**Background**

Laboratories that copy DNA by PCR run up to 96 samples at once in a thermal cycler. They need a single-use, half-skirted 96-well plate that people and robots can fill, seal, spin, cycle and read.

**Goals**
- Each well holds 0.2 mL with at least 5 mm free above the liquid. Samples of up to 100 µL lie wholly within the heated block.
- The well wall delays heat by no more than about 1 s.
- Film or caps seal every well, and the contents can be seen.
- The right way round is plain by eye and touch.
- Ten stacked plates stand no higher than 140 mm.
- Mass is at most 25 g, and cost at most $0.10 a plate.

**Constraints**
- Wells: 8 x 12 at 9 mm pitch.
- Cycler block: conical pockets, 17° included, 6.0 mm across at the block's top face, relieved below the well tips. That face lies 11 mm above the tips and runs out past the plate.
- Heated cover: 105 °C, up to 300 N, pressing face 115 x 75 mm, mouths up to 23 mm above the tips.
- Film: 115 x 75 mm. Cap plugs seal in a 5.46 mm bore.
- Gripper: 26 N, with jaws 25 mm wide at the middle of the long sides.
- Removal: hooks 1.5 mm thick, with at most 50 N of lift.
- Holders: clear opening 128 x 87 mm.
- Spinning: 2,000 g in an adapter that supports the cones.
- Use from -20 to 105 °C; one autoclaving at 121 °C, empty. Resists water, ethanol and bleach.
- Volume: 2 million a year.
- Maker: a clean-room plastics moulder. Its tools can feed melt only at a part's outer edge, and there is no hand finishing.

**Design reasoning**

**What the block and the cover decide**

The block fixes the outside of each well: a 17° cone, 6.0 mm across at 11 mm above the tip. It also fixes the lowest place for anything else, because its top face runs out past the plate. So the plate rests on its cones, and the frame hangs above the block.

Three loads matter. The cover puts 300 N on 96 wells, or 3.1 N each. Spinning is worse for the cones: 22 g of plate and 19.2 g of liquid, at 0.2 mL a well, make 0.0412 x 9.81 x 2,000 = 808 N at 2,000 g, or 8.4 N a cone if evenly shared. The gripper squeezes the frame with 26 N.

**One material, one piece**

A stiff frame with separately moulded thin wells would let each have its own plastic, but it needs a second material and a second moulding step. At $0.10 a plate I choose one moulding in one material.

Polystyrene is clear and cheap but softens near 100 °C, below the cover's temperature. Polycarbonate stands the heat, but this shape would weigh 22 x 1.2 / 0.905 = 29 g, over the 25 g limit. Clear medical polypropylene weighs 22 g, takes the autoclave and resists the three liquids. It is slightly milky, but thin walls still show the liquid.

**The well**

Heat crosses a wall in roughly its thickness squared over the diffusivity, about 0.09 mm²/s for polypropylene. A 0.25 mm cone gives 0.7 s. A 0.20 mm wall would save about 0.25 s but nearly double the resistance to the melt, which falls with the cube of thickness. I take 0.25 mm.

If friction gave no help, the spin load would press the cone with 8.4 / 20.7 = 0.41 MPa over its projected ring. The hoop stress is then 0.41 x 3 / 0.25 = 4.9 MPa. Under the cover it is 1.8 MPa, which matters more because the plastic is hot.

The ball end is as thin as the cone, except for a flat floor about 0.7 mm across and 0.3 mm thick on the axis, where a pipette may land. Above the cone a barrel rises to the deck, its wall growing from 0.35 to 0.48 mm. It carries the cover's load straight down.

The mouth stands 20.7 mm above the tip. A 100 µL sample reaches 9.5 mm, below the block's face. At 0.2 mL the level is 14.0 mm, with 6.7 mm free. A well 5 mm shorter would save plastic but leave only 1.7 mm. The bore is 5.46 mm below a 0.6 mm lead-in, and narrows downwards at 0.5° so the mould's pin can draw out.

**Sealing on rings, inside a fence**

Film could seal on a flat deck. But 300 N over the 6,000 mm² left between the mouths of a 115 x 75 mm sheet is only 0.05 MPa. I raise a separate rim 0.7 mm high round each mouth. The 96 lands, each 0.49 mm wide, total 945 mm², so the pressure is 0.32 MPa. The gaps between rims also keep a spill from running straight to the next well.

The side wall continues 2.6 mm above the deck. The film lies inside this edge. Pushed squarely against one side, it still covers the outer rims on the other, by 0.3 mm in the tighter direction. Laid askew, it can bare part of an outer land, but not a mouth. The price is that the edge stands 1.9 mm above the rims, so a cover with a flat face wide enough to reach the edge would land on it.

**The frame: deck, skirt and foot**

The skirt's foot is 13.2 mm above the tips, 2.2 mm over the block, so a 1.5 mm hook can enter. A deeper skirt would be stiffer but would narrow that gap. One 1.5 mm deeper would also meet the plate below in a stack: plates nest at 10.9 mm, while the frame is 9.4 mm high, leaving 1.5 mm.

A lip 0.7 mm wide and 1.0 mm high runs round the foot. It stiffens the free edge and widens the underside to 2.0 mm for the hook. It also takes the gripper's push, at worst at the foot, 5.5 mm below the deck's underside. Over a 25 mm jaw, bending at the skirt's root is 6 x 26 x 5.5 / (25 x 1.3²) = 20 MPa. In the deck's margin, with the lever taken to mid-thickness and the direct squeeze added, it is about 24 MPa.

Polypropylene yields near 30 MPa. A 1.0 mm deck would see about 40 MPa; a 2.0 mm deck would add over 4 g and break the mass limit. Deck and skirt are therefore 1.3 mm. The edge above carries no jaw and is 0.7 mm thick at its root.

The wall steps inward by 1.1 mm in bays, two on each long side and one on each short side. Their slanted ends stiffen the wall against folding. The long-side bays are spaced to leave a straight stretch for the 25 mm jaw. One corner, at A12, is cut by 6 mm; the others have small radii, so the plate can be oriented by touch.

**Getting melt into 96 thin cones from the edge**

At 2 million a year this is injection moulding. With a cycle of about 10 s, one cavity needs 2,000,000 x 10 / 3,600 = 5,600 press hours of the year's 8,760, so one cavity is enough if the press runs day and night.

The mould parts at the underside of the lip. The upper half forms the bores, rims and outer wall; the lower half forms the cones and the inside of the skirt. Every upright face is drafted for a straight pull, with 1° on the walls and 5° on the rims, and there are no undercuts.

Melt may enter only at the edge. One gate in the middle of each long side would leave the furthest well 63 mm away in plan. Three a side, 45 mm apart, bring that down to 44 mm and fall on straight lip clear of the bays. Each gate is 5 x 0.9 mm, which the 1.0 mm lip can take. Melt then runs from the thick skirt and deck into the thin barrels and cones. Each tip is a dead end for air and needs a vent in the mould.

There are no bought parts and nothing to assemble. The plate is moulded, taken out by robot and cooled flat; its gates are sheared off; it is tested for pinholes, printed with coordinates (not in the model yet), stacked in tens and bagged.

**Check against the brief**

- Volume and free height: met, 0.2 mL with 6.7 mm free; 100 µL stays within the block.
- Heat delay: met by estimate, with 0.7 s through the cone and 0.3² / 0.09 = 1.0 s at the small floor, right on the limit. A 0.5 mm floor would take 0.5² / 0.09 = 2.8 s. The block doesn't touch the floor, so the sample heats mainly through the cone. The delay at the floor, and whether it stands a pipette's landing, are to be tested.
- Sealing: to be tested. It depends on the 96 rims staying in one plane after moulding.
- Visibility: served by clear resin and thin walls; optical reading to be tested.
- Orientation: met, one cut corner.
- Stack: met, 22.6 + 9 x 10.9 = 121 mm against 140 mm.
- Mass: met, 22 g.
- Cost: not costed. One material, one moulding and no inserts serve it, but resin, press time, tool, testing, printing and packing must still be priced against $0.10.
- Grid, pockets, bore and mouth height: met, with mouths at 20.7 mm against 23 mm.
- Cover and film: both fit inside the edge. Centred, the film's square corner clears the cut corner by 1.1 mm.
- Holders: met, for an opening of 128 x 87 mm, with 125.8 x 85.4 mm over the lip, and at most 85.6 mm over the sheared gate marks.
- Cover load and spin: low stress by hand calculation, though for the spin only with the cones bearing on their flanks; creep when hot and the spin, with the load on the ball ends, are to be tested.
- Gripper: to be tested. The skirt and the deck's margin stay below yield by hand calculation if the jaw bears over its full 25 mm, but it first meets the middle gate's mark, which may stand 0.1 mm proud. The deck between the wells is not covered by that calculation, nor is the rise in stress at the 0.25 mm inside corners. Both, and the push on the gate's mark alone, have to be calculated before release.
- Lift from the block: hook access met. At a friction of 0.3, cones hold with a third of their seating force: 100 N if all let go together, twice the limit of 50 N. I expect the deck to bow and the outer 36 to leave first, at about 38 N; to be tested. That isn't shown yet: the deck's bending and stress under the hooks must be worked out before release. A gripper can't do this by friction, since two faces at 26 N hold only about 16 N. It must hook the foot. After a spin with full wells, an adapter with pockets like the block's could hold the outer 36 cones with 808 x 0.335 x 36 / 96 = 102 N, over the 50 N limit. The plate is therefore to be spun only in an adapter that carries the cones in cups under their ball ends, where they can't wedge, and the bag must say so; removal from it is to be tested too. The brief promises only an adapter that supports the cones, so this stays open until the buyer says whether it has such cups.
- Temperatures and chemicals: served by the resin. Flatness after autoclaving and knocks at -20 °C are to be tested.

The weakest point in manufacture is filling. Pressure is sensitive to the gates' width and position, so it must be worked out before the tool is cut, and short shots on the first tool must prove both.

design.py (build123d, millimetres) builds the pieces and their assembly, and ends with product, the parts list, where each made piece names the folder of its shop programs. Its other words: bodies: what moves as one, the first standing still; order: each copy with the way it comes from, and how far; yearly: how many are made in a year; spec: the ratings, loads, sizes and flows of such a product.

FILE: design.py
"""96-well semi-skirted PCR plate, 0.2 mL, with a raised edge: one clear polypropylene moulding."""
from math import cos, radians, sin, sqrt, tan

from build123d import *


# Well grid: the microplate pitch, for multichannel pipettes and cycler blocks
COLUMNS, ROWS, PITCH = 12, 8, 9

# Wells: outside as the 0.2 mL PCR tube that a cycler block takes; the tips stand on z = 0
SHOULDER_D, SHOULDER_Z, CONE_ANGLE = 6.0, 11, 17  # the cone bears in its pocket before the tip does
CONE_WALL = 0.25
BARREL_D = 6.4  # under the deck
WELL_DEPTH = 20.4  # to a small flat floor, thin enough to pass heat; round it the ball end is as thin as the cone
BORE_D, BORE_DRAFT = 5.46, 0.5  # takes the plugs of 0.2 mL cap strips
LEAD_IN, LEAD_IN_ANGLE = 0.6, 20  # for caps and pipette tips
RIM_D, RIM_H, RIM_DRAFT = 7.0, 0.7, 5  # the rims' tops are the land for sealing film

# Deck, skirt and raised edge
LENGTH, WIDTH = 124.4, 84.0  # over the skirt, at its foot
DECK_Z = 20.0
DECK_T, SKIRT_T = 1.3, 1.3  # thick enough for a gripper's squeeze on the lip
SKIRT_Z = 13.2  # the foot stays clear of the block when the cones are seated
LIP_W, LIP_H = 0.7, 1.0
EDGE_H, EDGE_T, EDGE_SET_IN = 2.6, 0.7, 0.5
CORNER_CUT = 6.0  # marks A12
CORNER_R, LEAST_R = 1.0, 0.5
ROOT_R = 0.25  # inside corners
DRAFT = 1

# Bays in the side wall: two in each long side, one in each short side
BAY_DEPTH, BAY_ANGLE = 1.1, 25
LONG_BAY, LONG_BAY_PITCH, SHORT_BAY = 26, 52.5, 31

RIM_Z = DECK_Z + RIM_H
UNDER_DECK_Z = DECK_Z - DECK_T


def outline(inset, z):
    """The plan of the side wall at height z, so far inside the foot of the skirt."""
    x, y = LENGTH / 2 - inset, WIDTH / 2 - inset
    cut = CORNER_CUT - inset * (1 - tan(radians(45 / 2)))

    def bay(middle, length):
        """Its four corners, as (along the side, into the plate)."""
        mouth = length / 2 + inset * tan(radians(BAY_ANGLE / 2))
        floor = mouth - BAY_DEPTH / tan(radians(BAY_ANGLE))
        return [(middle - mouth, 0), (middle - floor, BAY_DEPTH), (middle + floor, BAY_DEPTH), (middle + mouth, 0)]

    long_side = bay(-LONG_BAY_PITCH / 2, LONG_BAY) + bay(LONG_BAY_PITCH / 2, LONG_BAY)
    short_side = bay(0, SHORT_BAY)
    with BuildSketch(Plane.XY.offset(z)) as plan:
        Polygon((-x, -y), *[(s, d - y) for s, d in long_side],
                (x, -y), *[(x - d, s) for s, d in short_side],
                (x, y - cut), (x - cut, y), *[(-s, y - d) for s, d in long_side],
                (-x, y), *[(d - x, -s) for s, d in short_side], align=None)
        fillet(plan.vertices(), max(CORNER_R - inset, LEAST_R))
    return plan.sketch


def well_section():
    """Half the section of one well, radius against height: tip, cone, barrel and rim."""
    half = radians(CONE_ANGLE / 2)
    apex_z = SHOULDER_Z - SHOULDER_D / 2 / tan(half)
    inner_apex_z = apex_z + CONE_WALL / sin(half)
    floor_z, bore_z, bore_slope = RIM_Z - WELL_DEPTH, RIM_Z - LEAD_IN, tan(radians(BORE_DRAFT))
    knee_z = (BORE_D / 2 - bore_z * bore_slope + inner_apex_z * tan(half)) / (tan(half) - bore_slope)  # bore meets cone
    ball_r = -apex_z * sin(half) / (1 - sin(half))  # the ball end, tangent to the cone
    inner_r = ball_r - CONE_WALL
    floor_r = sqrt(inner_r ** 2 - (ball_r - floor_z) ** 2)
    collar = RIM_D / 2 + 2 * ROOT_R  # the well's share of the deck
    with BuildSketch(Plane.XZ) as section:
        with BuildLine():
            outside = RadiusArc((0, 0), (ball_r * cos(half), ball_r - ball_r * sin(half)), -ball_r)
            inside = RadiusArc((floor_r, floor_z), (inner_r * cos(half), ball_r - inner_r * sin(half)), -inner_r)
            Polyline(outside @ 1, (SHOULDER_D / 2, SHOULDER_Z), (BARREL_D / 2, UNDER_DECK_Z),
                     (collar, UNDER_DECK_Z), (collar, DECK_Z), (RIM_D / 2, DECK_Z),
                     (RIM_D / 2 - RIM_H * tan(radians(RIM_DRAFT)), RIM_Z),
                     (BORE_D / 2 + LEAD_IN * tan(radians(LEAD_IN_ANGLE)), RIM_Z), (BORE_D / 2, bore_z),
                     ((knee_z - inner_apex_z) * tan(half), knee_z), inside @ 1)
            Polyline(inside @ 0, (0, floor_z), (0, 0))
        make_face()
        roots = [section.vertices().sort_by_distance(at)[0] for at in ((BARREL_D / 2, UNDER_DECK_Z), (RIM_D / 2, DECK_Z))]
        chamfer(roots, ROOT_R)  # a bevel for the blend into the deck
    return section.sketch


def make_plate():
    with BuildPart() as well:
        revolve(well_section(), Axis.Z)

    with BuildPart() as plate:
        # Lip, skirt and raised edge, each set in from the one below
        extrude(outline(-LIP_W, SKIRT_Z), LIP_H, taper=DRAFT)
        extrude(outline(0, SKIRT_Z), DECK_Z - SKIRT_Z, taper=DRAFT)
        extrude(outline(EDGE_SET_IN, DECK_Z), EDGE_H, taper=DRAFT)
        ledges = plate.faces().filter_by(Plane.XY).sort_by(Axis.Z)[1:3]
        fillet([edge for ledge in ledges for edge in ledge.inner_wires()[0].edges()], ROOT_R)
        # Hollowed from below and from above, leaving the deck
        extrude(outline(SKIRT_T, SKIRT_Z), UNDER_DECK_Z - SKIRT_Z, taper=DRAFT, mode=Mode.SUBTRACT)
        fillet(plate.edges(Select.LAST).group_by(Axis.Z)[-1], ROOT_R)
        extrude(outline(EDGE_SET_IN + EDGE_T, DECK_Z), EDGE_H, taper=-DRAFT, mode=Mode.SUBTRACT)
        fillet(plate.edges(Select.LAST).group_by(Axis.Z)[0], ROOT_R)
        # Wells, each let into a hole through the deck
        with GridLocations(PITCH, PITCH, COLUMNS, ROWS):
            Hole(SHOULDER_D / 2)
            add(well.part)
    return plate.part


if __name__ == "__main__":
    plate = make_plate()
    assembly = Compound(children=[
        Location((0, 0, 0)) * plate,  # Plate-1
    ])

GRAMS = 22
WEIGHT = round(GRAMS * 9.81 / 1000, 2)
SKIRT_GRIP = [0, -WIDTH / 2, (SKIRT_Z + DECK_Z) / 2]  # between the bays of a long side
SKIRT_FOOT = [0, -WIDTH / 2, SKIRT_Z]  # where a finger, a hooked jaw or a removal tool lifts
A1_RIM = [-PITCH * (COLUMNS - 1) / 2, PITCH * (ROWS - 1) / 2, RIM_Z]

# A cone that was pressed into a block or into the plate below holds with this share of the force that seated it
LID_N, FRICTION, TAPER = 300, 0.3, tan(radians(CONE_ANGLE / 2))
CLING = (FRICTION - TAPER) / (FRICTION + TAPER)
UNSTACK_N = round(WEIGHT + CLING * 9 * WEIGHT, 2)  # the lowest two of a pack of ten
# The deck bows as the skirt is lifted, so the cones leave the block ring by ring, the outer ring first
RINGS = [2 * (COLUMNS + ROWS - 2) - 8 * ring for ring in range(ROWS // 2)]
RELEASE = [[lift, round(WEIGHT + CLING * LID_N * cones / sum(RINGS))] for lift, cones in zip((0.5, 2, 3.5, 5), RINGS)]

product = {
    "name": "96-well semi-skirted PCR plate, 0.2 mL",
    "yearly": 2000000,
    "pieces": {"Plate": {"folder": "plate", "material": "PP medical", "finish": "clear"}},
    "bodies": {"plate": ["Plate-1"]},
    "order": [{"put": ["Plate-1"]}],
    "spec": {
        "size": [LENGTH + 2 * LIP_W, WIDTH + 2 * LIP_W, DECK_Z + EDGE_H],
        "grams": GRAMS,
        "mates": [["Plate-1", "pitch 9"], ["Plate-1", "tube 0.2"]],
        "wetted": ["Plate-1"],
        "meets": ["water", "ethanol", "bleach", "autoclave"],
        "range_c": [-20, 105],  # in use; it is autoclaved only empty and unloaded
        "rcf": 2000,  # in an adapter that carries the cones in cups under their ball ends
        "loads": [{"on": "Plate-1", "newtons": LID_N, "way": [0, 0, -1]},  # heated cover: 96 rims onto 96 seated cones
                  {"on": "Plate-1", "newtons": 26, "way": [0, 1, 0], "at": [0, -WIDTH / 2 - LIP_W, SKIRT_Z + LIP_H / 2]}],  # a gripper's jaw
        "acts": [
            {"act": "unstack", "mate": "the plate below", "from": 0, "to": 10, "grip": "Plate-1", "at": SKIRT_GRIP,
             "by": ["cones nested in the mouths below"], "curve": [[0, 0], [0.1, UNSTACK_N], [0.3, WEIGHT], [10, WEIGHT]],
             "source": "worked"},
            {"act": "lift", "mate": "bench", "from": 0, "to": 30, "grip": "Plate-1", "at": SKIRT_GRIP,
             "by": ["weight"], "curve": [[0, WEIGHT], [30, WEIGHT]], "source": "worked"},
            {"act": "plate grip", "mate": "gripper", "from": 0, "to": 0.4, "grip": "Plate-1", "at": SKIRT_GRIP,
             "by": ["skirt and deck bending"], "curve": [[0, 0], [0.4, 12]], "source": "worked"},
            {"act": "pipette into a well", "mate": "tip 200", "from": 0, "to": WELL_DEPTH + 0.1, "hold": "Plate-1", "at": A1_RIM,
             "by": ["tip meeting the floor"], "curve": [[0, 0], [WELL_DEPTH, 0], [WELL_DEPTH + 0.1, 2]],
             "source": "travel worked, force estimated"},
            {"act": "press on the film", "mate": "sealing film", "from": 0, "to": 0.2, "hold": "Plate-1", "at": A1_RIM,
             "by": ["adhesive"], "curve": [[0, 0], [0.1, 5], [0.2, 20]], "source": "estimate"},
            {"act": "strip cap", "mate": "0.2 mL cap strip", "from": 0, "to": 3, "hold": "Plate-1", "at": A1_RIM,
             "by": ["cap's plug in the bore"], "curve": [[0, 0], [LEAD_IN, 20], [2.8, 15], [3, 30]], "source": "usual value"},
            # The nest is the cycler's block of 96 conical pockets
            {"act": "plate in nest", "mate": "tube 0.2 hole", "from": 0, "to": 11, "grip": "Plate-1", "at": SKIRT_GRIP,
             "by": ["cones wedging in the block"], "curve": [[0, -WEIGHT], [10.8, -WEIGHT], [11, 10]], "source": "usual value"},
            {"act": "heated lid clamp", "mate": "cycler lid", "from": 0, "to": 1, "hold": "Plate-1", "at": A1_RIM,
             "by": ["the lid's springs on the rims"], "curve": [[0, 0], [0.2, 100], [1, LID_N]], "source": "usual value"},
            {"act": "plate out of nest", "mate": "tube 0.2 hole", "from": 0, "to": 11, "grip": "Plate-1", "at": SKIRT_FOOT,
             "by": ["cones clinging in the block"], "curve": [[0, 0], *RELEASE, [5.5, WEIGHT], [11, WEIGHT]],
             "source": "forces worked, travels estimated"},
            {"act": "seal peel", "mate": "sealing film", "from": 0, "to": 110, "hold": "Plate-1", "at": A1_RIM,
             "by": ["adhesive"], "curve": [[0, 0], [5, 12], [15, 8], [105, 8], [110, 0]], "source": "usual value"},
        ],
    },
}
